We build special vehicles for fire brigades and tunnel operators. Crews at a tunnel, garage or warehouse fire cannot get close enough to clear smoke and cool the fire. They need a tracked firefighting fan robot: one operator drives it in by radio, and it blows air and water mist ahead of it or throws a solid jet. It also carries hose and tools in, and sets them down at floor level.

We expect to sell 25 a year at about €280,000 each. Special tooling for the whole machine must stay under €80,000, because it has to be recovered on the first 50.

Water comes through the brigades' own 75 mm hoses with Storz B couplings (89 mm lug spacing), at up to 10 bar and 900 l/min per hose. One Storz C outlet (66 mm) is wanted for a hand line. The robot travels on a trailer and is sometimes craned from a spreader. It works wet, in smoke and near radiant heat, from -20 to +40 °C.

| Need | Target or limit |
|---|---|
| Water | 2,400 l/min, boosted by 10 bar |
| Air | at least 70,000 m³/h |
| Aim upward | 0 to 40° |
| Travel speed | at least 4 km/h |
| Slope, carrier empty | 30° |
| Load carried and lifted | 400 kg |
| Full output without refuelling or recharging | 1.5 h |
| Length, parked, with load carrier | 3,800 mm |
| Width, with load carrier | 1,600 mm |
| Height, parked | 2,400 mm |
| Mass, load carrier empty | 2,700 kg |
| Radio range | 250 m |
| Stop after loss of signal | within 1 s |

---

I start with power, because it sets everything else. Boosting 2,400 l/min by 10 bar is 0.04 m³/s × 1 MPa = 40 kW in the water, or about 57 kW at the pump shaft at 70 % efficiency. For the air, the jet's free area matters most. With 0.35 m², 70,000 m³/h leaves at 56 m/s and carries 36 kW. A mouth with 770 mm free inside its nozzle ring has 0.466 m², so the same flow leaves at 42 m/s and carries 20 kW. I give the fan 35 kW. The two shafts then want 92 kW.

Batteries for 1.5 h would hold 138 kWh and weigh about 920 kg at 0.15 kWh/kg. In place of a 470 kg engine, they take a 2,245 kg machine to 2,695 kg before any motor is added. I take a 115 kW diesel: with the losses of the oil drive, 2,400 l/min and 70,000 m³/h, for which the fan needs only 25 kW, load it with 106 kW, and 470 kg is enough for a four-cylinder engine of that rating.

**Fitting the duct over the power pack**

Engine and oil pumps in line are 1,628 mm long, too long to lie across a 1,600 mm vehicle, so they lie along it. The duct is 1,500 mm long. Standing behind the train, with the 1,180 mm that radiator, lift and basket need in front, it would make a machine of 4,300 mm. So the duct lies above the pumps, with the engine's head just ahead of its mouth.

A turret would aim the jet sideways. It must swing an intake of 630 mm radius over an engine 1,065 mm high. With 50 mm of clearance and its top cut flat 540 mm above the axis, it still reaches 2,285 mm, and an aerial 123 mm higher passes the height limit. The tracks already turn the whole vehicle, so I drop the turret and only tilt the duct.

The fan rises and tilts, the pump sits at the rear and the tracks are outboard. Shafts to all of them would need joints and gearboxes, so they run on oil. Booster and fan each have a closed circuit, a tandem pump drives the tracks, and a small gear pump feeds the cylinders.

**Water through a moving joint**

The valves and nozzles tilt with the duct. A large hose at 16 bar would need a wide, stiff loop exactly where the duct moves. I make the pivot itself the water pipe: a 127 mm stainless cross tube on hollow axles, in bronze bushes sealed by O-rings. The price is thrust. At the 17.5 bar relief setting, water pushes each axle outward with 1.75 MPa × 6,362 mm² = 11 kN. The left post holds the pivot 290 mm above 6.35 mm sheet, which 3.2 kN·m would fold, so a gusset ties it inward. The posts are 25.4 mm plate, bored in line after welding.

One B hose gives 900 l/min, so there are three inlets, each with a non-return valve and a strainer that comes out with it. Two ball valves on the duct choose between the central monitor and a ring of 360 bought nozzles: 360 × 1.1 = 396 l/min of mist. A dosing pump can add up to 25 l/min of foam concentrate.

Two cylinders of 50 mm bore tilt the duct. I estimate the duct at 300 kg with the water in it. Even with all of that at the mouth, 1.38 m ahead of the pivot, it needs 4.1 kN·m. The pair gives 4.6 kN·m at 25 bar and 9.2 at the 50 bar limit. Load-holding valves keep the angle.

**Tracks that stay tight**

The sprocket has 14 teeth at 72 mm pitch, an effective radius of 160 mm. At 74 rpm that is 4.5 km/h. On a 30° slope at 2,455 kg, with 5 % rolling resistance, the tracks pull 13.1 kN, or 1,050 N·m a side. The bought drives give 1,200 continuously and 2,000 at peak, with a spring-applied brake.

Peak torque pulls the belt with 12.5 kN and the idler with 25 kN. The recoil spring is fitted at 430 N/mm × 60 mm = 25.8 kN, which barely holds the idler. At full recoil it carries 38.7 kN on two taper bearings of 44 kN static rating each. A grease cylinder sets the slack.

**Carrying 400 kg**

A three-point linkage brings the basket down to about half a degree from level, its front edge 6 mm above the floor, and tips it back 20° when raised, so the load leans toward the vehicle. Raised, the middle of the tray climbs about 0.91 m per radian of arm: 445 kg × 9.81 × 0.91 = 4.0 kN·m. One 63 mm cylinder, pulling, gives 5.2 kN·m at 160 bar, with 10 % taken off for friction.

**Making 25 a year**

The tooling limit decides the processes. Tub, bumper, tanks, decks and water header are laser-cut and folded plate. Frames and pipes are bent tube, wheels and axles are turned, and the fan casing is rolled. S355 carries most of the loads, stainless 304 carries water, and aluminium makes decks and basket.

Only shapes that plate cannot give get tools. The intake rim is a hollow, double-curved ring 1,260 mm across. An injection mould for it could use up the whole allowance, so it is rotomoulded in PA6. Soaked and 40 K warmer, its bolt circle's radius grows about 503 × (2 % + 0.3 %) = 11.6 mm, so it slides on metal spacers in radial slots. The barrel is spun aluminium, which forms neck, step and lip in one piece. The ten twisted blades are investment-cast in A356. At 250 a year a wax tool suits them better than a die-casting tool. They are clamped and dowelled to a turned hub.

Engine, pumps, motors, cylinders, valves, tracks, couplings, lamps and radio are bought.

**Heat, hoses and stopping**

With the fan alone, radiator and oil cooler work on air. When the booster runs, 60 l/min of its water takes 75 kW more and warms by 18 K.

Track hoses run inside the tub and enter each drive through a 254 mm tube, away from the belt. Fan hoses and leads cross the pivot in slack loops. All valve coils share one 12 V supply, which passes the stop button and the receiver's stop relays. Cut it, and the pumps centre, the brakes close and the engine stops.

**Assembly and service**

The chassis is welded, painted and bored first. Track gear follows; with the grease let out, the idler goes back 45 mm and the belt levers on. Engine and pumps are joined on the bench and lowered in as one pack. The duct is built aside, lowered between the posts and held by pushing in the two axles. Lift, basket, looms and hoses come next, side covers last. The grease nipple is reached through a slot in the outer track plate.

**Check against the brief**

- Water: the bought pump is rated for 2,400 l/min at 10 bar, but the flow at the jet is to be tested. The monitor's 32 mm bore alone takes about 12.4 bar at that flow, so the hoses must bring several bar. Above 6 bar at the inlets the controller trims the boost to hold 16 bar.
- Air: to be tested. I estimate 78,000 m³/h; 70,000 needs only 57 % of the fan's shaft power in the jet.
- Aim: the duct tilts from 0 to 45°, but a clear jet at 0° is still open.
- Speed: met, 4.5 km/h.
- Slope: torque is met; grip and tipping are to be tested.
- 400 kg: the cylinder has margin; the welded aluminium hitch is to be proof-loaded.
- Running time: met. Full output takes 106 of the engine's 115 kW. About 50 l of fuel stands above the tank's outlet; at 0.274 l/kWh × 106 kW = 29 l/h that is 1.7 h.
- Length: met, 3,360 mm with the duct level.
- Width: met, 1,420 mm over the basket cover's cords.
- Height: met, 2,140 mm to the tip of the aerial.
- Mass: not shown yet. I estimate 2,245 kg. Adding up the pieces gives as much as 2,455 kg, only 9 % under the limit, so fuel, oil and hoses have to be counted too, and the first machine gets weighed.
- Couplings: met, three Storz B inlets and one Storz C outlet.
- Craning: four welded eyes take the spreader. The rear two stand on 3 mm tube, so they are to be proof-loaded. Each carries 7.3 kN on a foot 185 mm long. Evenly loaded, the S235 wall beside it bears 235 N/mm² × (3 mm)² / 6 = 353 N of bending per mm of length, and starts to yield at about 4 × 185 mm × 353 N / 15.7 mm = 16.6 kN. The eye stands 17.5 mm behind the foot's middle, which lowers that to about 11 kN; if hoisting shock and uneven slings exceed it, the foot must grow.
- Trailer: lashing points aren't in the model yet and must be added.
- Radio range: to be tested. The aerial is screwed to the duct's flange and stands above the intake rim for a clear path.
- Stop on lost signal: set to 0.5 s, to be tested. The fan then brakes for 1.5 s, a miss if the limit covers it: the fan would then need a stronger brake. The buyer has yet to say.
- -20 to +40 °C, wet and near fire: to be tested. Rubber tracks and the PA6 rim are the parts I would watch.
- Price and tooling: not costed; quotes for tools and parts are needed before release. Plate work, the rotomoulded rim, spinning and bought units serve them.

Some weak spots remain. Booster and fan at their full power take 102 kW of oil power. At 90 % efficiency the pumps need 113 kW for it, their charge pumps take 68 l/min × 22 bar = 2.5 kW and the alternator about 2 kW. That is 118 kW, more than the engine's 115, so the controller has to trim one of them. It must be the fan: 70,000 m³/h needs 35 × (70/78)³ = 25 kW at its shaft, which cuts the oil power to about 91 kW and the engine's load to 106 kW. A 104 kW engine would fall 2 kW short of that. The recoil spring exceeds the peak pull by only 3 %. Its tolerance and the belt's own tension can use that up, so the travel pump's relief valves must be set lower. Water passes the 68 mm bore at the pivot at 11 m/s; the pressure lost there is still to be worked out. With the duct level, the air jet's lower edge leaves the nozzle ring at 1,090 mm; as it spreads, it brushes the 1,065 mm engine and the exhaust pipe's guard, so mist work wants a few degrees of elevation. For a clear jet at 0° the pivot must go higher, unless the buyer, not yet asked, agrees to less.

design.py (build123d, millimetres) builds the pieces and their assembly, and ends with product, the parts list, where each made piece names the folder of its shop programs. Its other words: bodies: what moves as one, the first standing still; joins: how the copies of a body hold; joints: a tree, each at 0 in the pose drawn; stops: copies that meet at the end of a range; loops: pins that close a linkage; couples: gears, screws, belts and cables; rolls: how it runs on the floor; springs: their two ends; cables: drawn only; order: each copy with the way it comes from, and how far; show: about six seconds of the product at work; along: threaded on before the wire is fixed; yearly: how many are made in a year; spec: the ratings, loads, sizes and flows of such a product; drives: what moves each axis; tools: tool points with their payload; tolerances: datums, sizes and fits that matter, by piece. Part 1 of 6:

FILE: design.py
import math
from functools import cache

from build123d import *

# Sizes are given along the vehicle (x forward, y left, z up); HEADING turns it so that it drives along +y.

# Stock and standard sizes
T1, T2, T3, T5, T6, T8, T10, T13, T19, T25 = 1.21, 1.9, 3.04, 4.76, 6.35, 7.94, 9.53, 12.7, 19.05, 25.4
CLEAR = {3: 3.4, 4: 4.5, 6: 6.6, 8: 9, 10: 11, 12: 13.5, 16: 17.5}  # ISO 273 medium
PITCH = {3: 0.5, 4: 0.7, 6: 1, 8: 1.25, 10: 1.5, 12: 1.75, 16: 2, 20: 2.5, 33: 2}
SIDES = (-1, 1)  # right, left
BEARING_BORE, BEARING_D, BEARING_W, CONE_W, CUP_W, CUP_BORES, BEARING_PRESS = 30, 62, 17.25, 16, 14, (49.4, 56.4), 0.02  # taper roller bearing 30206, 44 kN static
SHIM_D, SHIM_T, END_PLAY = 42, 1, 0.04  # shim ring DIN 988 30 x 42, behind each cone
WASHER, WIDE_WASHER = (18, 6.4, 1.6), (37, 13, 3)  # ISO 7093, M6 and M12
SEAL_D, SEAL_W, AXLE_NUT, AXLE_PITCH = 40, 7, (45, 7), 1.5  # shaft seal 40 x 62 x 7, shaft nut KM6
PIN_D, PIN_PLAY, PIN_THREAD, FORK_GAP, LUG_REACH, LUG_R = 25, 0.3, 20, 32, 50, 32
FORK_W = FORK_GAP + 2 * T13
EYE_W, EYE_BUSH_D, LINK_T = 30, 32, T19

# Chassis
TUB_Y, TUB_FLOOR, FENDER_Z, REAR_X, FRONT_X = 370, 200, 477, -1000, 1080
TUB_IN, FENDER_TOP = TUB_Y - T8, FENDER_Z + T8
FLOOR_LINE = ((REAR_X + T6, 282), (-880, TUB_FLOOR), (880, TUB_FLOOR), (FRONT_X, 430))
FRONT_TOP, FRONT_SHOULDER = 950, 785
REAR_HALF, LIP_Z, LIP_W = 600, 262, 60
BUMPER_X, BUMPER_HALF, BUMPER_LOW, BUMPER_KNEE, SHELF_Z = -1180, 590, 385, 520, 575
BUMPER_LINE = ((-900, SHELF_Z), (-1112, SHELF_Z), (BUMPER_X, BUMPER_KNEE), (BUMPER_X, BUMPER_LOW))
LAMP_Z, TAIL_SLOT_Y, TAIL_LAMP_Y, TAIL_SCREW_Z, WORK_SCREW_Y, GUSSET_Y = 452, 400, 355, 36, 200, 250
OUTRIGGER_XS, OUTRIGGER_Z, OUTRIGGER = (-600, 100, 680), 272, (140, 100, 6)
BULKHEAD_XS, BULKHEAD_FLANGE, SOCKET_HOLE, BULKHEAD_RIB_Y, BULKHEAD_RIB = (-430, 216), 60, 21, 586, 50
FRAME_TUBE, FRAME_Y, COVER_LOW = 50, 650, 495
FRAME_IN = FRAME_Y - FRAME_TUBE / 2
FRAME_LINE = ((-1005, COVER_LOW), (-1005, 745), (-490, 1005), (680, 1005), (1115, 750), (1115, COVER_LOW))
FRAME_RADII = (150, 150, 500, 150)
WEB_Y, WEB_W, COVER_HOLE = 660, 55, 7
COVER_SCREWS = (*((x, 520) for x in (-867, -550, -250, 50, 350, 650, 950)), (-953, 627), (-873, 755), (-727, 829), (-574, 906),
                *((x, 953) for x in (-358, -148, 100, 350, 580)), (800, 875), (950, 787), (1063, 650))
REFLECTOR, SMALL_REFLECTOR, REFLECTOR_T = (100, 34), (80, 34), 0.8
REFLECTOR_STATIONS, RIM_REFLECTOR_R, RIM_REFLECTOR_ANGLES = (110, 238, 366, 494, 614, 730, *range(850, 2640, 112)), 574, (0, 54, 126, 180, 270)
EYE_PLATE_AT, VALVE_GUARD = (-690, 955), ((-1165, 950), (-1130, 936), (-1080, 936), (-1088, 1110), (-1170, 1086))
FRONT_EYE_AT, FRONT_EYE_LOW, EYE_HOLE = (1135, 950), 825, 30
DECK_Z, DECK_IN, DECK_OUT = 1027, 378, 622
DECK_LINE = ((-605, 972), (-497, DECK_Z), (690, DECK_Z), (FRONT_X, 798))
DECK_SCREWS = tuple((x + 38, y) for x in BULKHEAD_XS for y in (455, 520))
BRACKET_Y, BRACKET_W, BRACKET_LEG, BRACKET_TAPS = 500, 200, 70, ((-45, -60), (-45, 60))
HOOD_X, HOOD_L, HOOD_Y, HOOD_W, HOOD_H, HOOD_FOOT, CLINCH_D = 95, 560, -475, 180, 45, 32, 8.7
STOP_AT, STOP_BOX, STOP_LID, STOP_FOOT = (-335, -575), (95, 88, 100), 12, (18, 4)
PANEL_X, PANEL_YS, PANEL_TOP, PANEL_SCREW_X, PANEL_SCREW_YS = -1085, (-30, 496), 786, -1035, (110, 330, 392, 470)
PANEL_SEAM, STRAP_SCREW_YS, STRAP_SCREW_Z = 370, (358, 462, 482), 755
COUPLER_YS, COUPLER_Z, FOAM_AT, BULKHEAD_THREAD = (231, 428), 643, (45, 660), 27
DRAIN_AT, DRAIN_BOLTS, DRAIN_FOOT = (-1037, -455), ((0, 34), (0, 66)), 10
GROMMET_HOLE, HOSE_HOLE, LAMP_HOLE, DUMP_HOLES = 36, 56, (150, 512), ((-880, -510), (-862, -442))  # the relief valves blow off behind the right track

# Running gear
TRACK_Y, TRACK_W, TRACK_PITCH, CARCASS, TREAD, CORD_DEPTH = 540, 250, 72, 20, 22, 12
GUIDE_LUG_Y, GUIDE_LUG_W, GUIDE_LUG_H = 17, 20, 25
BAND = CARCASS + TREAD
IDLER_X, IDLER_R, IDLER_RIM, IDLER_HUB, RECOIL = -581, 172, 28, 90, 30
IDLER_Z = BAND + IDLER_R
ROLLER_XS, ROLLER_R, ROLLER_W, ROLLER_GROOVE = (-300, 37, 374, 711), 70, 170, (84, 40)
ROLLER_Z = BAND + ROLLER_R
SPROCKET_X, SPROCKET_Z, SPROCKET_R, SPROCKET_TIP, TEETH = 928, 235, 148, 168, 14  # with the idler it stretches a belt of 57 links
PLATE_HALF, PLATE_LOW, PLATE_TOP, PLATE_END, PLATE_NOSE = 95, 80, 352, 780, 152
NOSE_GAP = 8  # between the plates' round ends and the belt at full recoil
NOSE_X = IDLER_X + RECOIL + NOSE_GAP - (IDLER_R - PLATE_NOSE)
SPACER_L, AXLE_TAP, AXLE_SHORT, SHOULDER_D, AXLE_THREAD = 18, 26, 0.2, 36, (62, 75)
POSTS = ((-336, 314), (-106, 150), (98, 305), (553, 200))  # the first stands clear of the spring
GUIDE_BOLTS = ((-589, 102), (-457, 144))
GREASE_SLOT = (-12, 272, 62, 120)
BEAM_XS, BEAM_Z, RAIL_SCREW_XS = (-385, 740), 337, (-250, 200, 650)
YOKE_HALF, YOKE_H, YOKE_X, TONGUE, ABUTMENT_X, ABUTMENT_BOLT_Y, STRUT_Z = 55, 58, -390, 28, 58, 30, 246
SPRING_D, SPRING_WIRE, SPRING_L, SPRING_FREE, SPRING_COILS = 125, 25, 350, 410, 9  # 26 kN as fitted, over twice the peak pull of 12.5 kN; 38 kN and 620 MPa at full recoil (EN 13906-1, static)
TAKE_UP, SPRING_RISE, SPRING_SEAT_D, SPRING_GUIDE_D, SPRING_GUIDE_L, SPRING_ROD_D = 30, 18, 125, 70, 170, 28
LET_BACK, ADJUSTER_BORE = 45, 40  # with the grease let out, the idler goes back far enough for the track's guide lugs to pass over it
SPRING_Z = IDLER_Z + SPRING_RISE
DRIVE_PILOT, DRIVE_PCD, DRIVE_BOLTS, DRIVE_FLANGE, HUB_PCD, HUB_BOLTS = 150, 226, 8, 14, 178, 7
HOUSING_D, HOUSING_WALL, HOSE_SLOT, HOSE_SLOT_RISE, DRIVE_BACK, LIFT_HOSE_HOLE = 254, 8, (110, 44), 34, 64, (260, 474)

# Duct: s along its axis from the rim's face, h above its axis
PIVOT_X, PIVOT_Z, PIVOT_S, PIVOT_H, ELEVATION, ELEVATION_MAX = -1050, 865, 119, -610, 9, 45
CROSS_D, CROSS_WALL, MANIFOLD_HALF, CROSS_HALF, COLLAR_L, COLLAR_D, BUSH_D, STUB_D = 127, 4, 240, 454, 42, 150, 100, 90
POST_Y, POST_R, POST_TOP, STUB_FLANGE, STUB_FLANGE_D, STUB_PCD, STUB_RING_AT = 500, 72, 90, 12, 132, 112, 52
STUB_ANGLES, POST_BORE, BUSH_L, BUSH_FLANGE = (70, 145, 215, 290), 94, 32, 2.5  # the O-ring passes the post untouched
SWIVEL_T, STUB_CAP_T, SPIGOT_D, SPIGOT_DEEP, SPIGOT_BORE, SPIGOT_GROOVE = 20, 10, 80, 13, 68, (2.3, 4, 5)  # groove: deep, wide, from the face
RIM_R, RIM_BACK_R, RIM_L, RIM_FLAT, RIM_WALL, RIM_EDGE, THROAT_R, SEAT_S, SEAT_R = 630, 603, 165, 540, 5, 8, 456, 40, 521
GUARD_BOLT_R, GUARD_BOLTS, GUARD_RING, WIRE_D, MESH, WIRE_REACH, RIM_SPACER_D = 503, 8, (490, 516), 4, 50, 508, 14
RIM_SWELL, RIM_SHRINK, RIM_SLOT_W = 12, 2, RIM_SPACER_D + 0.5  # at the spacers: soaked and 40 K warm it grows 11.6, dry at -20 C it shrinks 1.6
CASING_R, CASING_S, CASING_END, RIB_S, RIB_R, RIB_END = 459, RIM_L + T8, 672, 615, 512, 285
BEAM_H, BEAM_OUT, RAIL_ANGLE, RAIL_RS, RAIL_TUBE, CHEEK_Y = 150, 570, 34, (576, 488), 40, 330
BARREL_S, STEP_S, BARREL_R, DUCT_L, MOUTH_R, BARREL_SCREW_S, CONE_SCREW_S, MOUTH_SCREW_S = 638, (672, 725), 495, 1500, 428, 653, 790, 1440
BARREL_BEND, BARREL_SCREW_ANGLES, MOUTH_SCREW_ANGLES, BARREL_STRAP_W = 7, (0, 45, 135, 180, 225, 315), range(0, 360, 45), 18
CASING_SEAM = 24  # on the left, just above the lift beam
BARREL_GAP, FLOAT_HOLE = 1.7, 9  # the barrel floats on washers and in wide holes until its screws are tight
PIPE_NOTCHES = ((-90, 6), (-67.5, 4.2))  # middle and half width in degrees
HOSE_PORT, HOSE_PORT_S, HOSE_PORT_D = -53, 558, 96
SLEEVE_R, MOTOR_PLATE_S, SLEEVE_END, VANES, MOTOR_PILOT, MOTOR_PCD, MOTOR_SQUARE = 190, 287, 520, 11, 125, 160, 150  # ISO 3019-2 flange 125 B4, M12
VANE_BOLT_S, VANE_LUG, VANE_ANGLES = 430, (40, 24), [360 * k / VANES - 90 for k in range(VANES)]
HUB_R, HUB_S, HUB_BOSS, HUB_DISC, CAP_S, CAP_R, CAP_HOLE = 195, 205, 50, 20, 120, 6, 14
SHAFT_D, FAN_SHAFT_D, FAN_SHOULDER_D, MOTOR_NOSE, KEY, KEY_SEAT, KEYWAY = 30, 45, 55, (110, 68), (14, 9, 56), 5.5, 3.8
BLADES, TANG_W, TANG_T, BLADE_BOLT_RS, BLADE_EDGE = 10, 60, 16, (135, 172), 3
SKIRT_GAP, SKIRT_TAP, SKIRT_ANGLES = 0.2, 15, [360 * (k + 0.5) / BLADES for k in range(0, BLADES, 2)]  # the cap's screws stand between the blades
DOWEL, BLADE_DOWELS, TRIM_R = (8, 32), ((130, -19), (180, 19)), 92
BLADE_ROWS = ((235, 148, 37, 15), (305, 142, 29, 12), (375, 136, 24, 9), (448, 130, 21, 7))  # radius, chord, pitch angle, thickness: 35 kW at 2500 rpm
LED_S, LED_L, LED_Y, LED_FEET, LED_DROP = 440, 330, 520, 280, 70
JUNCTION_AT, ANTENNA_ANGLE, FOOT_SCREWS = (-520, -8), 136, 36
CAMERA_ANGLE, CAMERA_S, CAMERA_RISE, CAMERA_L = 22, 1435, 46, (50, 66)  # on the barrel's left, its lens level with the mouth

# Water
HEADER_XS, HEADER_YS, HEADER_TOP, HEADER_BEND, INLET_YS, INLET_Z, INLET_SQUARE = (-1085, -965), (-616, -40), 775, 24, (-125, -330, -535), 677, 100
STRAINER, STRAINER_SLOT, FOAM_PORT, DRAIN_PORT, COOLING_PORT, SWITCH_PORT, DRAIN_HOSE_Z = (66, 100, 78), 6, (-75, 660), (-335, 594), (-75, 610), (-75, 725), 330
RELIEF_PORT, RELIEF_THREAD, RELIEF_OUT, PUMP_RELIEF, PUMP_SENSOR_Z = (-510, 690), 33, (38, 72), (-150, 70), 155
FOAM_PUMP, FOAM_PUMP_AT, PUMP_FOOT_HOLE, PUMP_SHIM = (80, 180, 120), (-955, 110), 16, 3
PUMP_Y, PUMP_Z, PUMP_X, DELIVERY_Y, DELIVERY_Z, GASKET = -220, 677, -832, -387, 590, 1.7  # gaskets of 2 mm sheet are drawn and cut as squeezed
SUCTION_X = PUMP_X - GASKET - T13
PUMP_L, PUMP_FEET, PUMP_FOOT, PUMP_SHELF = 270, ((44, -110), (44, 110), (235, -110), (235, 110)), 12, (-830, -565)
SHELF_NOTCH, SHELF_LEG_Y = (-740, -88, 290), -90  # the oil pumps' tail lies in the notch: its back, right and left edge
DN100, DN80, DN65, DN40, DN32, PIPE_WALL, LOOP_WALL, BRANCH_PLAY = 114.3, 88.9, 76.1, 48.3, 42.4, 3, 5.6, 0.4
BIG_FLANGE, BIG_PCD, FLANGE_D, FLANGE_PCD = 200, 165, 150, 122
LOOP_RISE, ELBOW_R, ELBOW_ANGLE, LOOP_RUN, LOOP_R, BRANCH_AT, BRANCH_L, BRANCH_R = 28, 76, 105, 290, 110, 60, (105, 95), 50
VALVE_YS, VALVE_S, VALVE_L, RISER_S = (0, 170), 238, 80, 570
RING_S, RING_RS, RING_DEEP, NOZZLE_RS, NOZZLES_A_ROW, NOZZLE_BORE = 1450, (387, 419), 30, (397, 409), 180, 0.8
RING_BACK_RS, RING_INLET_R, RING_WINDOW = (385, 425), 398, (403, 24, 34)
RING_FEED_H = -round(math.sqrt(RING_INLET_R ** 2 - VALVE_YS[1] ** 2))
MONITOR_S, MONITOR_R, MONITOR_BORE, RING_FEED_R, STAY_ANGLES = 1440, 125, 32, 75, (90, 210, 330)  # 2400 l/min at 13 bar

# Power pack
ENGINE_X, CRANK_Z, MOUNT_H, MOUNT_Y, MOUNT_XS, BEARER_Z, FOOT_T = 200, 470, 50, 300, (255, 830), 400, 15  # the rear mounts stand under the flywheel housing
MOUNT_BASE, MOUNT_BOLTS, MOUNT_TAP, BEARER = (183, 75, 4), ((-70, 0), (70, 0)), 24, (200, 255)  # the bearer: long, inner edge
SAE3_PCD, SAE3_PILOT, SPIGOT_L, PUMP_EAR, COUPLING_PCD = 428.6, 409.6, 5, 16, 333.4
SAE_A_PILOT, SAE_A_BOLTS, SAE_A_SHAFT = 82.55, 106.4, 15.9  # SAE J744, two-bolt A
SAE_B_PILOT, SAE_B_BOLTS, SAE_B_SHAFT, SAE_C_PILOT, SAE_C_BOLTS, SAE_C_SHAFT = 101.6, 146, 25.4, 127, 114.5, 31.75  # SAE J744, two-bolt B and four-bolt C
PUMP_LENGTHS, PUMP_WIDES, PUMP_HIGHS = (260, 235, 300, 90), (85, 80, 60, 42), (90, 80, 85, 50)  # from the engine: booster's, fan's, travel and gear pump; half widths and heights
STRUT_PAD_AT, STRUT_BOLTS, STRUT_DEEP = 225, (70, 50), 56
RADIATOR, RADIATOR_Z, RADIATOR_BOLTS, PLENUM = (125, 640, 430), 725, (600, 380), 20
BELT_GUARD_XS, BELT_GUARD_LOW, BELT_GUARD_SCREWS = (901, 1078), 620, ((1035, -250), (1035, 0), (1035, 250))
EXCHANGER, EXCHANGER_AT, EXCHANGER_RISE = (480, 130), (-150, -140), 80
CLEANER_AT, CLEANER_BOLTS = (170, 0, 735), 200
TANK, TANK_XS, TANK_Y, TANK_FOOT, FILLER_X, FILLER_D = (510, 236, 455), (-77, 520), 500, 36, -120, 60
OIL_PORTS, FUEL_PORTS, OIL_NIPPLE, HOSE_NIPPLE, NIPPLE_L, NIPPLE_WALL = ((-35, 545), (-110, 545), (-235, 545), (-298, 545), (70, 650)), ((620, 520), (660, 760)), 30, 14, 24, 2  # oil: four suctions and the return
BAFFLE_X, BAFFLE_H, BAFFLE_GAP = 10, 400, (70, 160)
BATTERY, BATTERY_AT, STRAP_W, STRAP_T, STRAP_BEND, PAD_T, BATTERY_STOP = (353, 175, 190), (-222, -490), 40, 3, 5, 5, 18  # the pad of 6 mm sheet is drawn and cut as squeezed
COOLER, COOLER_AT, COOLER_CORE, COOLER_CORE_X = (200, 200, 530), (85, -490), (390, 110), 10
BOX, BOX_AT, BOX_WALL, BOARD, BOARD_T, BOARD_HOLES, BOARD_Z = (270, 170, 80), (-751, 500), 4, (210, 120), 2, (200, 110), 14
VALVE_BANK_AT, VALVE_BANK, BANK_FOOT, THIN_FOOT = (-535, 498), (130, 170, 110), 12, 4
ISOLATOR_AT, ISOLATOR, ISOLATOR_SCREWS, BOARD_PROP_AT = (-440, 900), (68, 50), ((0, -46), (0, 46)), (0, -40)

# Exhaust
STACK_AT, STACK_BEND_Z, STACK_TIP, SHIELD_D, SHIELD_Z, SHIELD_L = (522, -520), 1950, (45, -35, 30), 135, 1145, 710
SHIELD_HOLE, SHIELD_COLUMNS, SHIELD_ROW, PIPE_SHIELD_D, PIPE_SHIELD_L, PIPE_SHIELD_AT = 13, 14, 17.6, 112, 232, 66
EXHAUST_R = 100
BELLOWS_L, TURBO_GASKET, STAY, STAY_SCREWS = 150, 1.5, (80, 140), (66, 100)
SILENCER_D, SILENCER_XS, SILENCER_Z, SILENCER_TOP, EXHAUST_WALL = 200, (440, 880), 620, 780, 4
TURBO_AT, TURBO_BOLTS, TURBO_TURN, EXHAUST_KNEES = (410, -225, 975), 112, 54, ((410, -225, 1095), (745, -470, 1290))
RECEIVER_AT, RECEIVER, RECEIVER_TILT = (-838, -410, 1020), (200, 88, 56), 26

# Lift and basket: u forward along the basket's floor, w up its back
BASKET_AT, BASKET_TILT, BASKET, BASKET_TUBE, MID_RAIL_W = (1450, 385), 20, (700, 1400, 440), 40, 165
HEAD_Y, HEAD_W, HEAD_H, HEAD_PIN_Y, HEAD_PIN_D, HITCH_WS, HITCH_BEAM = 350, 100, 920, 280, 16, (100, 420), 100
HEAD_WALL, HITCH_WALL, HEAD_TIE_W, BUTTON_SPIGOT = 6, 8, 315, 8
TARP_T, TARP_SKIRT, BUTTON_W, LASHING = 0.8, 100, 230, 220
ARM_Y, ARM_SEAT, TOP_LINK_Z, RAM_Y, RAM_Z, RAM_LEVER, TORQUE_TUBE, LIFT_RANGE = 200, 100, 520, 100, 790, 205, 60.3, 50
LIFT_RAIL, LIFT_RAIL_TOP, RAIL_TOE, NUT_WINDOW, RAM_BEAM = 55, 905, 10, 45, (80, 60, 5)
TILT_Y, TILT_BASE_Z, TILT_TOP_S = 536, 900, 690
CYLINDER_ROD, CYLINDER_WALL, TILT_BORE, TILT_CLOSED, TILT_STROKE, RAM_BORE, RAM_CLOSED, RAM_STROKE = 30, 5, 50, 670, 430, 63, 420, 165  # their strokes end the duct's and the lift's range


X, Y, Z = Vector(1, 0, 0), Vector(0, 1, 0), Vector(0, 0, 1)
LOW = (Align.CENTER, Align.CENTER, Align.MIN)
CUT = Mode.SUBTRACT


def on(origin, z_dir=Z, x_dir=None):
    z_dir = Vector(z_dir).normalized()
    x_dir = Vector(x_dir or (X if abs(z_dir.X) < 0.9 else Y))
    return Plane(Vector(origin), x_dir - z_dir * x_dir.dot(z_dir), z_dir).location


def upright(y, t, x=0, z=0):
    """A plate drawn in side view, lying between y and y + t (t signed)."""
    return on((x, max(y, y + t), z), -Y, X)


def across(x, y=0, z=0):
    """A plate drawn in front view, or a round piece, growing forward from x."""
    return on((x, y, z), X, Y)


def polar(r, angle):
    return r * math.cos(math.radians(angle)), r * math.sin(math.radians(angle))


def circle_of(pcd, count, start=0):
    return [polar(pcd / 2, start + 360 * k / count) for k in range(count)]


def corners(dx, dy, x=0, y=0):
    return [(x + a * dx / 2, y + b * dy / 2) for a in SIDES for b in SIDES]


def point(place, p=(0, 0, 0)):
    return (place * Pos(*p)).position


def shifted(points, by):
    """A polyline moved to its left, with mitred corners."""
    points = [Vector(p) for p in points]
    lefts = [Z.cross((b - a).normalized()) for a, b in zip(points, points[1:])]
    return [p + (m + n) * (by / (1 + m.dot(n))) for p, m, n in zip(points, lefts[:1] + lefts, lefts + lefts[-1:])]


def bent_line(points, radii):
    """A polyline with an arc in each corner."""
    points, edges = [Vector(p) for p in points], []
    radii = radii if isinstance(radii, (list, tuple)) else [radii] * len(points)
    last = points[0]
    for a, b, c, r in zip(points, points[1:], points[2:], radii):
        u, v = (b - a).normalized(), (c - b).normalized()
        half = math.radians(u.get_angle(v)) / 2
        start, end = b - u * r * math.tan(half), b + v * r * math.tan(half)
        edges += [Edge.make_line(last, start), Edge.make_three_point_arc(start, b + (v - u).normalized() * r * (1 / math.cos(half) - 1), end)]
        last = end
    return Wire([*edges, Edge.make_line(last, points[-1])])


def folded(points, t, r):
    """The section of a sheet that lies to the left of a polyline, with inside radius r."""
    points, other = [Vector(p) for p in points], shifted(points, t)
    left = [(b - a).cross(c - b).Z > 0 for a, b, c in zip(points, points[1:], points[2:])]
    one, two = bent_line(points, [r + t * k for k in left]), bent_line(other, [r + t * (not k) for k in left])
    return Face(Wire([*one.edges(), Edge.make_line(points[-1], other[-1]), *two.edges(), Edge.make_line(other[0], points[0])]))


def closed(line):
    return Face(Wire([*line.edges(), Edge.make_line(line @ 1, line @ 0)]))


def rod(d, start, end):
    way = Vector(end) - Vector(start)
    return Solid.make_cylinder(d / 2, way.length, Plane(Vector(start), z_dir=way))


def block(xs, ys, zs, r=0):
    solid = Solid.make_box(*(abs(b - a) for a, b in (xs, ys, zs)), Plane((min(xs), min(ys), min(zs))))
    return solid.fillet(r, solid.edges()) if r else solid


def pins(d, points, way, depth):
    return [rod(d, p, Vector(p) + Vector(way) * depth) for p in points]


def flat(outline, t, holes=(), windows=()):
    """A plate: its outline, round holes as (diameter, places), and windows."""
    with BuildPart() as plate:
        with BuildSketch():
            add(outline)
            for d, places in holes:
                with Locations(*places):
                    Circle(d / 2, mode=CUT)
            if windows:
                add(list(windows), mode=CUT)
        extrude(amount=t)
    return plate.part


def shape(*points, r=0):
    face = Face(Wire.make_polygon(points))
    face = face if face.normal_at().Z > 0 else -face
    return face.fillet_2d(r, face.vertices()) if r else face


def oblong(x, y, w, h, r=0):
    return shape((x - w / 2, y - h / 2), (x + w / 2, y - h / 2), (x + w / 2, y + h / 2), (x - w / 2, y + h / 2), r=r)


def disc(d, x=0, y=0):
    return Face(Wire.make_circle(d / 2, Plane((x, y, 0))))


def turned(*profile):
    """A piece revolved about z from its (radius, z) corners, or from a face."""
    with BuildPart() as piece:
        with BuildSketch(Plane.XZ):
            add(profile[0] if len(profile) == 1 else shape(*profile))
        revolve(axis=Axis.Z)
    return piece.part


def mirrored(*half):
    return [*half, *((r, -z) for r, z in half[::-1])]


def sleeve(d, bore, length):
    return flat(disc(d), length, [(bore, [(0, 0)])])


def box_tube(w, h, wall, length):
    return flat(oblong(0, 0, w, h, 2 * wall), length, windows=[oblong(0, 0, w - 2 * wall, h - 2 * wall, wall)])


def pipe(points, radius, d, wall):
    with BuildPart() as tube:
        with BuildSketch(Plane(Vector(points[0]), z_dir=Vector(points[1]) - Vector(points[0]))):
            Circle(d / 2)
            Circle(d / 2 - wall, mode=CUT)
        sweep(path=bent_line(points, radius))
    return tube.part


def pressed(points, t, r, ys, cuts=()):
    """A sheet folded about lines along y; points in side view."""
    with BuildPart() as sheet:
        with BuildSketch(Plane.XZ.offset(-max(ys))):
            add(folded(points, t, r))
        extrude(amount=abs(ys[1] - ys[0]), dir=-Y)
        if cuts:
            add(list(cuts), mode=CUT)
    return sheet.part


def through(face, place, depth):
    return Solid.extrude(face, Z * depth).moved(place)


def unit(solids, cuts=()):
    """The outside of a bought unit."""
    with BuildPart() as body:
        add(list(solids))
        if cuts:
            add(list(cuts), mode=CUT)
    return body.part


def screw_shank(d, length):
    return turned((0, 0), (d / 2, 0), (d / 2, 0.6 - length), (d / 2 - 0.6, -length), (0, -length))


def hexagon(across_flats, z0, z1):
    return through(shape(*circle_of(across_flats / math.cos(math.pi / 6), 6)), Pos(0, 0, z0), z1 - z0)


@cache
def hex_bolt(d, length):  # ISO 4017
    flats, high = {8: (13, 5.3), 10: (16, 6.4), 12: (18, 7.5), 16: (24, 10)}[d]
    crown = turned((0, 0), (flats / 2, 0), (0.58 * flats, 0.15 * high), (0.58 * flats, 0.85 * high), (flats / 2, high), (0, high))
    return unit([hexagon(flats, 0, high) & crown, screw_shank(d, length)])


@cache
def cap_screw(d, length):  # ISO 4762
    head, key = {3: (5.5, 2.5), 4: (7, 3), 6: (10, 5), 8: (13, 6), 10: (16, 8), 12: (18, 10)}[d]
    return unit([turned((0, 0), (head / 2, 0), (head / 2, 0.9 * d), (0.45 * head, d), (0, d)), screw_shank(d, length)], [hexagon(key, 0.45 * d, d)])


@cache
def button_screw(length):  # ISO 7380 M6
    return unit([turned((0, 0), (5.25, 0), (5.25, 0.5), (4.6, 1.6), (3.5, 2.6), (2.3, 3.3), (0, 3.3)), screw_shank(6, length)], [hexagon(4, 1.2, 3.3)])


# Frames and linkage points
DUCT = Pos(PIVOT_X, 0, PIVOT_Z) * Rot(0, -ELEVATION, 0) * Pos(-PIVOT_S, 0, -PIVOT_H)
DUCT_AXIS = point(DUCT, X) - point(DUCT)
BASKET_FRAME = Pos(BASKET_AT[0], 0, BASKET_AT[1]) * Rot(0, -BASKET_TILT, 0)
HEAD_U = -T10 - BASKET_TUBE
HITCH, TOP_HITCH = (point(BASKET_FRAME, (HEAD_U - LUG_REACH, 0, w)) for w in HITCH_WS)
NOSE_FOOT, NOSE_TOP = (Vector(x, 0, z) for x, z in FLOOR_LINE[2:])
NOSE_WAY = (NOSE_TOP - NOSE_FOOT).normalized()
NOSE_OUT = Y.cross(NOSE_WAY)
SLOT_AT = NOSE_FOOT + NOSE_WAY * NOSE_WAY.dot(Vector(SPROCKET_X, 0, SPROCKET_Z) - NOSE_FOOT) - NOSE_OUT * HOSE_SLOT_RISE
HOSE_WINDOW = Pos(SLOT_AT.X, SLOT_AT.Z) * Rot(0, 0, X.get_angle(NOSE_WAY))  # in side view, along the tub's nose
ARM_PIVOT = NOSE_FOOT + NOSE_WAY * ARM_SEAT + NOSE_OUT * LUG_REACH
ARM_WAY, ARM_L = (HITCH - ARM_PIVOT).normalized(), (HITCH - ARM_PIVOT).length
TOP_PIVOT = Vector(FRONT_X + T8 + LUG_REACH, 0, TOP_LINK_Z)
RAM_BASE = Vector(FRONT_X + T8 + LUG_REACH, RAM_Y, RAM_Z)
TUBE_AT, RAM_EYE_AT = (RAM_LEVER + 45, 0), (RAM_LEVER - 12, 29)  # in the arms' plane
ARMS = on(ARM_PIVOT, -Y, ARM_WAY)
RAM_EYE = point(ARMS, (*RAM_EYE_AT, -RAM_Y))
TILT_BASES = [Vector(BULKHEAD_XS[0] - LUG_REACH, s * TILT_Y, TILT_BASE_Z) for s in SIDES]
TILT_TOPS = [point(DUCT, (TILT_TOP_S, s * TILT_Y, BEAM_H - LUG_REACH)) for s in SIDES]
LOOP_WAY = Vector(math.cos(math.radians(LOOP_RISE)), 0, math.sin(math.radians(LOOP_RISE)))
ELBOW = on((PIVOT_X, -POST_Y - T25 - STUB_FLANGE - SWIVEL_T, PIVOT_Z), -Y, LOOP_WAY)
ELBOW_END = ELBOW * Pos(ELBOW_R, 0, 0) * Rot(0, ELBOW_ANGLE, 0) * Pos(-ELBOW_R, 0, 0)
LOOP_KNEE = point(ELBOW_END, (0, 0, LOOP_RUN))
LOOP_POINTS = [point(ELBOW_END), LOOP_KNEE, Vector(LOOP_KNEE.X, LOOP_KNEE.Y, DELIVERY_Z), Vector(LOOP_KNEE.X, DELIVERY_Y - GASKET - T13, DELIVERY_Z)]
BRANCH_UP = LOOP_WAY.cross(Y)
BRANCH_ROOT = point(ELBOW_END, (0, 0, BRANCH_AT))
BRANCH_POINTS = [BRANCH_ROOT + BRANCH_UP * 34, BRANCH_ROOT + BRANCH_UP * BRANCH_L[0], BRANCH_ROOT + BRANCH_UP * BRANCH_L[0] - LOOP_WAY * BRANCH_L[1]]
FEED_S = VALVE_S + VALVE_L + GASKET + T13
MONITOR_POINTS = [(FEED_S, 0, PIVOT_H), (RISER_S, 0, PIVOT_H), (RISER_S, 0, 0), (MONITOR_S, 0, 0)]
RING_FEED_POINTS = [(s, VALVE_YS[1], h) for s, h in ((FEED_S, PIVOT_H), (RISER_S, PIVOT_H), (RISER_S, RING_FEED_H), (RING_S, RING_FEED_H))]
STACK_POINTS = [Vector(*STACK_AT, SILENCER_TOP), Vector(*STACK_AT, STACK_BEND_Z), Vector(*STACK_AT, STACK_BEND_Z) + Vector(STACK_TIP)]
EXHAUST_POINTS = [Vector(TURBO_AT) + Z * (TURBO_GASKET + T10), *map(Vector, EXHAUST_KNEES), Vector(*EXHAUST_KNEES[1][:2], SILENCER_TOP + BELLOWS_L)]
EXHAUST_WAY = (EXHAUST_POINTS[2] - EXHAUST_POINTS[1]).normalized()
MOUTH_SLOPE = math.degrees(math.atan2(BARREL_R - MOUTH_R, DUCT_L - STEP_S[1]))
NOZZLE_SPOTS = [p for k, r in enumerate(NOZZLE_RS) for p in circle_of(2 * r, NOZZLES_A_ROW, 180 * k / NOZZLES_A_ROW)]
TANK_BOLTS = corners(TANK[0] + TANK_FOOT + 8, TANK[1] - 70)
STRAP_BOLTS = [(0, s * (BATTERY[1] / 2 + STRAP_T + 22)) for s in SIDES]
COOLER_BOLTS, BOX_BOLTS, BANK_BOLTS = corners(COOLER[0] - 50, COOLER[1] + 30), corners(BOX[0] - 24, BOX[1] + 26), corners(VALVE_BANK[0] - 40, VALVE_BANK[1] + 30)
EXCHANGER_BOLTS, FOAM_PUMP_BOLTS = corners(EXCHANGER[0] - 180, EXCHANGER[1] + 30), corners(FOAM_PUMP[0] - 36, FOAM_PUMP[1] + 30)
SILENCER_BOLTS = corners(SILENCER_XS[1] - SILENCER_XS[0] + 50, 110, sum(SILENCER_XS) / 2, -500)
HOOD_SCREWS = corners(HOOD_L + HOOD_FOOT + 4, HOOD_W - 50, HOOD_X, HOOD_Y)
STAY_SPOTS = corners(2 * STAY_SCREWS[0], STAY_SCREWS[1], *STACK_AT)
STOP_SCREWS = [(STOP_AT[0], STOP_AT[1] + s * 28) for s in SIDES]
STOP_FOOT_SCREW = (DECK_SCREWS[0][0], STOP_AT[1])
STOP_TAPS = [(0, y - STOP_AT[1], 0) for _, y in STOP_SCREWS]
DECK_WAY = (Vector(DECK_LINE[3][0], 0, DECK_LINE[3][1]) - Vector(DECK_LINE[2][0], 0, DECK_LINE[2][1])).normalized()
DECK_TOE = on((FRONT_X, 0, DECK_LINE[3][1]), DECK_WAY.cross(Y), DECK_WAY)
HOUSING_BOLTS, COUPLING_BOLTS = circle_of(SAE3_PCD, 12, 15), circle_of(COUPLING_PCD, 8)
LID_SCREWS = corners(BOX[0] - 16, BOX[1] - 16)
STUB_SCREWS = [polar(STUB_PCD / 2, a) for a in STUB_ANGLES]
FLANGE_BOLTS, BIG_BOLTS, MOTOR_BOLTS = circle_of(FLANGE_PCD, 4, 45), circle_of(BIG_PCD, 4, 45), circle_of(MOTOR_PCD, 4, 45)
WIRE_COUNT, MOTOR_VENTS = round(WIRE_REACH / MESH), circle_of(2 * SLEEVE_R - 40, 4)
BLADE_BOLTS = [p for r in BLADE_BOLT_RS for p in circle_of(2 * r, BLADES)]
DOWEL_SPOTS = [tuple(point(Rot(0, 0, 360 * k / BLADES), p))[:2] for k in range(BLADES) for p in BLADE_DOWELS]
ANTENNA_FOOT = Rot(0, 0, ANTENNA_ANGLE) * Pos(RIM_BACK_R - 30, 0)


def at_xy(spots, x, y):
    return [(x + a, y + b) for a, b in spots]


def at_z(spots, z):
    return [(a, b, z) for a, b in spots]


# Chassis

@cache
def make_tub_wall():  # its ear shuts the drive housing, which drains at the bottom
    edge = shifted(FLOOR_LINE, -6)
    outline = shape((REAR_X + T6, FENDER_Z), (REAR_X + T6, edge[0].Y), edge[1], edge[2], (FRONT_X, edge[3].Y - 6), (FRONT_X, FENDER_Z))
    drain = (SPROCKET_X, SPROCKET_Z - HOUSING_D / 2 + HOUSING_WALL + 8)
    return flat([outline, disc(HOUSING_D + 16, SPROCKET_X, SPROCKET_Z)], T8, [(12, [drain])], [HOSE_WINDOW * oblong(0, 0, *HOSE_SLOT, 20)])


@cache
def make_tub_floor():
    drains = pins(30, [(x, 0, TUB_FLOOR - 1) for x in (-780, 580)], Z, 10)
    return pressed(FLOOR_LINE, T6, 12, (-TUB_IN, TUB_IN), drains + pins(8, at_z(at_xy(EXCHANGER_BOLTS, *EXCHANGER_AT), TUB_FLOOR - 1), Z, 10))


@cache
def make_rear_wall():
    cuts = pins(6, at_z(at_xy(DRAIN_BOLTS, *DRAIN_AT), LIP_Z - 1), Z, 10) + pins(16, [(*DRAIN_AT, LIP_Z - 1)], Z, 10)
    cuts += pins(GROMMET_HOLE, [(REAR_X - 1, *p) for p in (LAMP_HOLE, (DRAIN_PORT[0], DRAIN_HOSE_Z))], X, 10)  # lamp lead and drain hose
    return pressed(((REAR_X - LIP_W, LIP_Z + T6), (REAR_X, LIP_Z + T6), (REAR_X, SHELF_Z - T6)), -T6, 10 + T6, (-REAR_HALF, REAR_HALF), cuts)


@cache
def make_front_wall():
    half = [(TUB_Y, FLOOR_LINE[3][1] - 12), (TUB_Y, FENDER_Z), (FRAME_IN, FENDER_Z), (FRAME_IN, FRONT_SHOULDER), (TUB_Y, FRONT_SHOULDER), (TUB_Y, FRONT_TOP)]
    vents = [oblong(y, z, w, 56, 10) for y, w, low in ((0, 320, 632), (-240, 90, 568), (240, 90, 568)) for z in range(low, 920, 64)]
    return flat(shape(*half, *((-y, z) for y, z in half[::-1])), T8, [(CLEAR[10], corners(*RADIATOR_BOLTS, 0, RADIATOR_Z)), (HOSE_HOLE, [LIFT_HOSE_HOLE])], vents)


def fender(side, holes):
    step = FRAME_LINE[0][0] + FRAME_TUBE / 2
    outline = [(REAR_X + T6, TUB_IN), (FRONT_X, TUB_IN), (FRONT_X, WEB_Y), (step, WEB_Y), (step, REAR_HALF), (REAR_X + T6, REAR_HALF)]
    return flat(shape(*((x, side * y) for x, y in outline)), T8, holes)


@cache
def make_right_fender():
    return fender(-1, [(8, [*at_xy(STRAP_BOLTS, *BATTERY_AT), *at_xy(COOLER_BOLTS, *COOLER_AT), *SILENCER_BOLTS]), (HOSE_HOLE, DUMP_HOLES)])


@cache
def make_left_fender():
    return fender(1, [(8, [*(p for x in TANK_XS for p in at_xy(TANK_BOLTS, x, TANK_Y)), *at_xy(BOX_BOLTS, *BOX_AT), *at_xy(BANK_BOLTS, *VALVE_BANK_AT)])])


@cache
def make_outrigger():
    return box_tube(*OUTRIGGER, TRACK_Y - PLATE_HALF - T10 - TUB_Y)


@cache
def make_drive_housing():  # takes the sprocket's overhung pull into the tub, and keeps the track off the motor's hoses
    return sleeve(HOUSING_D, HOUSING_D - 2 * HOUSING_WALL, TRACK_Y - PLATE_HALF - T10 - TUB_Y)


@cache
def make_engine_bearer():
    long, inner = BEARER
    return flat(oblong(0, (inner + TUB_IN) / 2 - MOUNT_Y, long, TUB_IN - inner, 4), T13, [(12, MOUNT_BOLTS)])


@cache
def make_pump_shelf():
    (rear, front), (back, right, left), half = PUMP_SHELF, SHELF_NOTCH, TUB_Y + 10
    outline = shape((rear, -half), (front, -half), (front, right), (back, right), (back, left), (front, left), (front, half), (rear, half), r=10)
    return flat(outline, T13, [(12, at_xy(PUMP_FEET, PUMP_X, PUMP_Y))])


@cache
def make_shelf_leg():  # takes the water pump's weight and the bellows' thrust from the notch's edge to the floor
    low, middle, long = TUB_FLOOR + T6, sum(PUMP_SHELF) / 2, PUMP_SHELF[1] - PUMP_SHELF[0] - 20
    return flat(oblong(middle, (low + FENDER_TOP) / 2, long, FENDER_TOP - low), T6, windows=[oblong(middle, 330, 130, 130, 40)])


def bulkhead(side, holes):
    cuts = pins(6, [(x - BULKHEAD_XS[0], side * y, DECK_Z - 10) for x, y in DECK_SCREWS[:2]], Z, 12) + [through(oblong(side * 490, 660, 130, 200, 30), across(-1), 10)]
    return pressed(((BULKHEAD_FLANGE, DECK_Z), (0, DECK_Z), (0, FENDER_TOP)), T6, 10, (side * DECK_IN, side * FRAME_IN), cuts + holes)


@cache
def make_right_bulkhead():
    x, y = STOP_FOOT_SCREW
    return bulkhead(-1, pins(6, [(-1, *p) for p in at_xy(ISOLATOR_SCREWS, *ISOLATOR_AT)], X, 10) + pins(6, [(x - BULKHEAD_XS[0], y, DECK_Z - 10)], Z, 12))


@cache
def make_left_bulkhead():  # a socket wrench reaches the tank's bolts through its flange
    return bulkhead(1, pins(SOCKET_HOLE, [(TANK_XS[1] + x - BULKHEAD_XS[1], TANK_Y + y, DECK_Z - 10) for x, y in TANK_BOLTS[:2]], Z, 12))


@cache
def make_bulkhead_rib():  # carries the tilt cylinder's foot
    top = DECK_Z - T6
    return flat(shape((0, FENDER_TOP), (BULKHEAD_RIB, FENDER_TOP), (BULKHEAD_RIB, top), (12, top), (0, top - 12)), T8)


def grommet(outline, t):
    """A rubber edging in a plate between z = 0 and t; outline(grow) is the plate's hole."""
    lips = [through(outline(3), Pos(0, 0, z), 2) for z in (-2, t)]
    return unit([*lips, through(outline(0), Pos(), t)], [through(outline(-2), Pos(0, 0, -2), t + 4)])


@cache
def make_grommet():
    return grommet(lambda grow: disc(GROMMET_HOLE + 2 * grow), T6)


@cache
def make_hose_grommet():
    return grommet(lambda grow: disc(HOSE_HOLE + 2 * grow), T8)


@cache
def make_slot_grommet():
    return grommet(lambda grow: oblong(0, 0, HOSE_SLOT[0] + 2 * grow, HOSE_SLOT[1] + 2 * grow, 20 + grow), T8)


def lug(tail=0):
    """The pin lies at the origin, the foot LUG_REACH toward -x; a tail runs on toward -y."""
    with BuildPart() as plate:
        with BuildSketch():
            Circle(LUG_R)
            add(oblong(-LUG_REACH / 2, 0, LUG_REACH, 2 * LUG_R))
            if tail:
                add(shape((-LUG_REACH, 0), (-LUG_REACH, -tail), (-15, -tail), polar(LUG_R, -50), (0, 0)))
            Circle(PIN_D / 2, mode=CUT)
        extrude(amount=T13)
    return plate.part


@cache
def make_clevis_lug():
    return lug()


@cache
def make_bumper():
    face = across(BUMPER_X - 1)
    slots = [through(oblong(s * TAIL_SLOT_Y, LAMP_Z, 205, 46, 18), face, 10) for s in SIDES] + [through(oblong(0, LAMP_Z, 360, 60, 28), face, 10)]
    lamps = [(s * WORK_SCREW_Y, LAMP_Z) for s in SIDES] + corners(2 * TAIL_LAMP_Y, 2 * TAIL_SCREW_Z, 0, LAMP_Z)
    holes = pins(CLEAR[6], [(BUMPER_X - 1, y, z) for y, z in lamps], X, 10) + pins(6, [(PANEL_SCREW_X, y, SHELF_Z - 10) for y in PANEL_SCREW_YS], Z, 12)
    holes += pins(8, at_z(at_xy(FOAM_PUMP_BOLTS, *FOAM_PUMP_AT), SHELF_Z - 10), Z, 12)
    return pressed(BUMPER_LINE, T6, 10, (-BUMPER_HALF, BUMPER_HALF), slots + holes)


@cache
def make_bumper_gusset():
    return flat(shape((REAR_X, 330), (REAR_X, SHELF_Z - T6), (-1100, SHELF_Z - T6), (BUMPER_X + T6, 505), (BUMPER_X + T6, 400)), T8, [(50, [(-1075, LAMP_Z)])])


@cache
def make_bumper_end():
    return flat(shape((REAR_X, 320), (REAR_X, 537), (-1150, 537), (BUMPER_X, BUMPER_KNEE - 4), (BUMPER_X, 345), (-1130, 320)), T6)


def post(foot_z, xs):
    """Both posts are bored and tapped in one line after the chassis is welded."""
    low = foot_z - PIVOT_Z
    outline = shape((xs[0], low), (xs[1], low), (POST_R, -POST_R), (POST_R, POST_TOP - 20), (POST_R - 20, POST_TOP), (15 - POST_R, POST_TOP), (-POST_R, POST_TOP - 15), (-POST_R, -POST_R + 10))
    return flat(outline, T25, [(POST_BORE, [(0, 0)]), (8, [polar(STUB_PCD / 2, LOOP_RISE + a) for a in STUB_ANGLES])])


@cache
def make_right_post():
    return post(HEADER_TOP, (-10, POST_R))


@cache
def make_left_post():
    return post(SHELF_Z, (-55, 130))


@cache
def make_post_gusset():  # holds the left post against the water's thrust on the pivot
    top = PIVOT_Z - COLLAR_D / 2 - 5
    return flat(shape((POST_Y, SHELF_Z), (POST_Y, top), (POST_Y - 20, top), (POST_Y - 200, SHELF_Z + 15), (POST_Y - 200, SHELF_Z)), T6, [(GROMMET_HOLE, [(COUPLER_YS[1], COUPLER_Z)])])


@cache
def make_valve_guard():
    return flat(shape(*VALVE_GUARD, r=6), T6)

@cache
def make_side_frame():
    with BuildPart() as frame:
        with BuildSketch(Plane(Vector(FRAME_LINE[0]), X, Y)):
            RectangleRounded(FRAME_TUBE, FRAME_TUBE, 6)
            RectangleRounded(FRAME_TUBE - 6, FRAME_TUBE - 6, 3, mode=CUT)
        sweep(path=bent_line(FRAME_LINE, FRAME_RADII))
    return frame.part


def inside_frame(inset, low):
    line = shifted(FRAME_LINE, -inset)
    line[0], line[-1] = Vector(line[0].X, low), Vector(line[-1].X, low)
    face = closed(bent_line(line, [r - inset for r in FRAME_RADII]))
    return face if face.normal_at().Z > 0 else -face


@cache
def make_side_web():
    return flat(inside_frame(FRAME_TUBE / 2, FENDER_Z), T6, [(6, COVER_SCREWS)], [inside_frame(FRAME_TUBE / 2 + WEB_W, COVER_LOW + WEB_W)])


@cache
def make_side_cover():
    return flat(inside_frame(FRAME_TUBE / 2 + 3, COVER_LOW), T3, [(COVER_HOLE, COVER_SCREWS)])


@cache
def make_lifting_eye():
    a, b = shifted(FRAME_LINE, FRAME_TUBE / 2)[1:3]
    foot = [a + (b - a) * ((x - a.X) / (b.X - a.X)) for x in (-755, -590)]
    x, z = EYE_PLATE_AT
    return flat(shape(*foot, (x + 10, z + 36), (x - 20, z + 36), (x - 34, z + 20)), T13, [(EYE_HOLE, [(x, z + 4)])])


@cache
def make_front_lifting_eye():  # lapped on a lift rail; craned from a spreader, each carries 5 kN and each rear eye 7.3 kN
    x, z = FRONT_EYE_AT
    r = EYE_HOLE / 2 + 22
    return flat([disc(2 * r, x, z), shape((x - r, FRONT_EYE_LOW), (x + r, FRONT_EYE_LOW), (x + r, z), (x - r, z))], T13, [(EYE_HOLE, [(x, z)])])


@cache
def make_receiver_bracket():
    place = Pos(RECEIVER_AT[0], RECEIVER_AT[2]) * Rot(0, 0, RECEIVER_TILT)
    top = [point(place, p) for p in ((90, -25), (90, 22), (-90, 22))]
    return flat(shape((-945, SHELF_Z), (-902, SHELF_Z), (-880, 830), *top), T10, [(CLEAR[6], [point(place, (s * 65, 0)) for s in SIDES])])


def deck(side, cuts):
    slot = through(oblong(-545, side * TILT_Y, 220, 84, 30), Pos(0, 0, 900), 200)
    toe = [through(disc(CLEAR[6], *p), DECK_TOE * Pos(0, side * BRACKET_Y, -1), 8) for p in BRACKET_TAPS]
    return pressed(DECK_LINE, T5, 30, (side * DECK_IN, side * DECK_OUT), [slot, *toe, *pins(CLEAR[6], [(x, side * y, DECK_Z - 1) for x, y in DECK_SCREWS], Z, 6), *cuts])


@cache
def make_deck_bracket():
    toe, end = point(DECK_TOE), point(DECK_TOE, (-BRACKET_LEG, 0))
    taps = [through(disc(6, *p), DECK_TOE * Pos(0, 0, -8), 9) for p in BRACKET_TAPS]
    return pressed(((toe.X, toe.Z - BRACKET_LEG), (toe.X, toe.Z), (end.X, end.Z)), T6, 10, (-BRACKET_W / 2, BRACKET_W / 2), taps)


@cache
def make_right_deck():
    slope = on((DECK_LINE[2][0], 0, DECK_Z), DECK_WAY.cross(Y), DECK_WAY)
    notches = [through(oblong(STACK_AT[0], STACK_AT[1] + 100, 100, 300, 40), Pos(0, 0, DECK_Z - 1), 6), through(oblong(67, EXHAUST_KNEES[1][1] + 100, 112, 300, 40), slope * Pos(0, 0, -1), 6)]
    air = through(oblong(COOLER_CORE_X, HOOD_Y, COOLER_CORE[0] - 10, HOOD_W - 30, 20), Pos(0, 0, DECK_Z - 1), 6)
    holes = pins(CLINCH_D, at_z(HOOD_SCREWS + STAY_SPOTS, DECK_Z - 1), Z, 6) + pins(CLEAR[6], at_z([*STOP_SCREWS, STOP_FOOT_SCREW], DECK_Z - 1), Z, 6) + pins(20, [(*STOP_AT, DECK_Z - 1)], Z, 6)
    return deck(-1, [*notches, air, *holes])


@cache
def make_left_deck():
    return deck(1, pins(FILLER_D + 30, [(x + FILLER_X, TANK_Y, DECK_Z - 1) for x in TANK_XS], Z, 6))


def hat(length, high, foot):
    """The underside of a hat section."""
    return ((-length / 2 - foot, 0), (-length / 2, 0), (-length / 2, high), (length / 2, high), (length / 2, 0), (length / 2 + foot, 0))


@cache
def make_cooler_hood():
    with BuildPart() as hood:
        add(pressed(hat(HOOD_L - 2 * T2, HOOD_H - T2, HOOD_FOOT + T2), T2, 3, (-HOOD_W / 2, HOOD_W / 2)))
        for s in SIDES:  # skirts on the long sides
            with BuildSketch(Plane.YZ):
                add(folded([(s * y, z) for y, z in ((HOOD_W / 2 - 1, HOOD_H), (HOOD_W / 2 + 3 + T2, HOOD_H), (HOOD_W / 2 + 3 + T2, 2))][::-s], T2, 3))
            extrude(amount=HOOD_L / 2 - 9, both=True)
        add([through(oblong(x, 0, 16, HOOD_W - 30, 6), Pos(0, 0, HOOD_H - 3), 5) for x in range(-253, 254, 22)], mode=CUT)  # air slots
        add(pins(CLEAR[6], at_z(at_xy(HOOD_SCREWS, -HOOD_X, -HOOD_Y), -1), Z, 4), mode=CUT)
    return hood.part


@cache
def make_hood_nut():  # self-clinching, M6
    return turned((3, -0.9), (CLINCH_D / 2, -0.9), (CLINCH_D / 2, 0), (5.5, 0), (5.5, 4), (3, 4))


def panel(ys):
    """The stretch of the rear panel between these two y."""
    holes = pins(BULKHEAD_THREAD + 0.5, [(PANEL_X - 1, y, z) for y, z in (*((y, COUPLER_Z) for y in COUPLER_YS), FOAM_AT)], X, 5) + pins(CLEAR[6], [(PANEL_X - 1, y, STRAP_SCREW_Z) for y in STRAP_SCREW_YS], X, 5)
    line = ((PANEL_X + 26, PANEL_TOP), (PANEL_X, PANEL_TOP), (PANEL_X, SHELF_Z), (PANEL_SCREW_X + 16, SHELF_Z))
    return pressed(line, T3, 4, ys, holes + pins(CLEAR[6], [(PANEL_SCREW_X, y, SHELF_Z - 1) for y in PANEL_SCREW_YS], Z, 5))


@cache
def make_rear_panel():
    return panel((PANEL_YS[0], PANEL_SEAM - 0.75))


@cache
def make_coupler_panel():
    return panel((PANEL_SEAM + 0.75, PANEL_YS[1]))


@cache
def make_panel_strap():  # behind the seam
    first, last = STRAP_SCREW_YS[0], STRAP_SCREW_YS[-1]
    return flat(oblong((first + last) / 2, 0, last - first + 24, 24, 3), T6, [(6, [(y, 0) for y in STRAP_SCREW_YS])])


@cache
def make_reflector():
    return flat(oblong(0, 0, *REFLECTOR, 2), REFLECTOR_T)


@cache
def make_small_reflector():
    return flat(oblong(0, 0, *SMALL_REFLECTOR, 2), REFLECTOR_T)


# Running gear

def tangent_loop(wheels, out):
    """A belt's line round (x, z, radius) wheels listed anticlockwise, out beyond their rims."""
    normals, edges = [], []
    for (x0, z0, r0), (x1, z1, r1) in zip(wheels, wheels[1:] + wheels[:1]):
        normals.append(math.degrees(math.atan2(z1 - z0, x1 - x0) - math.acos((r0 - r1) / math.hypot(x1 - x0, z1 - z0))))
    rim = lambda k, angle: Vector(wheels[k][:2]) + Vector(polar(wheels[k][2] + out, angle))
    for k, angle in enumerate(normals):
        before = normals[k - 1]
        edges += [Edge.make_three_point_arc(rim(k, before), rim(k, before + (angle - before) % 360 / 2), rim(k, angle)), Edge.make_line(rim(k, angle), rim((k + 1) % len(wheels), angle))]
    return edges, normals[-1]


WHEELS = [(SPROCKET_X, SPROCKET_Z, SPROCKET_R), (IDLER_X, IDLER_Z, IDLER_R), (ROLLER_XS[-1], ROLLER_Z, ROLLER_R)]
CORD, FIRST_TOOTH = tangent_loop(WHEELS, CORD_DEPTH)
LINKS = round(sum(e.length for e in CORD) / TRACK_PITCH)


def link_places(phase):
    """Places along the cords, x along them and y inward; phase 0 is a sprocket hole."""
    places, total = [], sum(e.length for e in CORD)
    for k in range(LINKS):
        s = (k + phase) * total / LINKS
        for edge in CORD:
            if s <= edge.length:
                places.append(on(edge @ (s / edge.length), Z, edge % (s / edge.length)))
                break
            s -= edge.length
    return places


@cache
def make_rubber_track():
    tread, root = CORD_DEPTH - BAND, CORD_DEPTH - CARCASS + 4
    bar = shape((-23, root), (-15, tread), (15, tread), (23, root))
    horn = shape((-16, CORD_DEPTH - 4), (16, CORD_DEPTH - 4), (7, CORD_DEPTH + GUIDE_LUG_H), (-7, CORD_DEPTH + GUIDE_LUG_H))
    with BuildPart() as track:
        with BuildSketch():
            add(Face(Wire(tangent_loop(WHEELS, CARCASS)[0])))
            add(Face(Wire(tangent_loop(WHEELS, 0)[0])), mode=CUT)
        extrude(amount=TRACK_W / 2, both=True)
        add([through(oblong(0, 2, 42, 40), at * Pos(0, 0, -GUIDE_LUG_Y + 2), 2 * GUIDE_LUG_Y - 4) for at in link_places(0)], mode=CUT)
        add([through(bar, at * Pos(0, 0, z), TRACK_W / 2 - GUIDE_LUG_Y - 2) for phase, z in ((0.25, GUIDE_LUG_Y), (0.75, 2 - TRACK_W / 2)) for at in link_places(phase)]
            + [through(horn, at * Pos(0, 0, z), GUIDE_LUG_W) for z in (GUIDE_LUG_Y, -GUIDE_LUG_Y - GUIDE_LUG_W) for at in link_places(0.5)])
        split(bisect_by=Plane.XZ, keep=Keep.BOTTOM)  # the tread is pressed flat on the floor
    return track.part


def track_plate(nose, holes, windows=()):
    with BuildPart() as plate:
        with BuildSketch():
            add(disc(2 * PLATE_NOSE, NOSE_X, IDLER_Z))
            add(oblong(0, PLATE_TOP + 50, 3000, 100), mode=CUT)
            add(shape((NOSE_X, IDLER_Z - PLATE_NOSE), (IDLER_X + 120, PLATE_LOW), (PLATE_END, PLATE_LOW), (PLATE_END, PLATE_TOP), (NOSE_X, PLATE_TOP)))
            if nose:
                add(nose)
            for d, places in [(CLEAR[12], [*((x, ROLLER_Z) for x in ROLLER_XS), *GUIDE_BOLTS]), *holes]:
                with Locations(*places):
                    Circle(d / 2, mode=CUT)
            if windows:
                add(list(windows), mode=CUT)
        extrude(amount=T10)
    return plate.part


@cache
def make_inner_track_plate():
    nose = [disc(DRIVE_PCD + 44, SPROCKET_X, SPROCKET_Z), shape((PLATE_END, PLATE_LOW), (SPROCKET_X, SPROCKET_Z - 125), (SPROCKET_X, PLATE_TOP), (PLATE_END, PLATE_TOP))]
    return track_plate(nose, [(DRIVE_PILOT + 1, [(SPROCKET_X, SPROCKET_Z)]), (10, at_xy(circle_of(DRIVE_PCD, DRIVE_BOLTS), SPROCKET_X, SPROCKET_Z))])


@cache
def make_outer_track_plate():
    return track_plate(None, [(CLEAR[12], POSTS)], [oblong(*GREASE_SLOT, 8)])


@cache
def make_track_beam():
    return flat(oblong(sum(BEAM_XS) / 2, 0, BEAM_XS[1] - BEAM_XS[0], 2 * PLATE_HALF), T8, [(CLEAR[8], [(x, 0) for x in RAIL_SCREW_XS])])


@cache
def make_slide_rail():
    high = SPROCKET_Z + SPROCKET_R - BEAM_Z - T8 - 1
    return unit([block((BEAM_XS[0] + 30, BEAM_XS[1] - 40), (-14, 14), (0, round(high)))], pins(8, [(x, 0, 0) for x in RAIL_SCREW_XS], Z, 40))


@cache
def make_abutment():
    low = ROLLER_Z + ROLLER_R + 6
    return flat(oblong(0, (low + BEAM_Z) / 2, 2 * PLATE_HALF, BEAM_Z - low), T19, [(CLEAR[10], [(s * ABUTMENT_BOLT_Y, SPRING_Z) for s in SIDES])])


@cache
def make_abutment_strut():  # spreads the spring's thrust along the inner plate; a socket reaches the rail's screw through it
    near, wide = ABUTMENT_X + T19, 2 * PLATE_HALF - 5
    return flat(shape((near, 0), (BEAM_XS[1], 0), (BEAM_XS[1], 40), (near + 60, wide), (near, wide)), T8, [(24, [(RAIL_SCREW_XS[1], PLATE_HALF)])])


def tapped_both_ends(*half):
    end = half[0][1]
    return unit([turned(*mirrored((0, end), *half))], [rod(12, (0, 0, s * end), (0, 0, s * (end - AXLE_TAP))) for s in SIDES])


@cache
def make_plate_post():
    return tapped_both_ends((14, PLATE_HALF), (15, PLATE_HALF - 1))
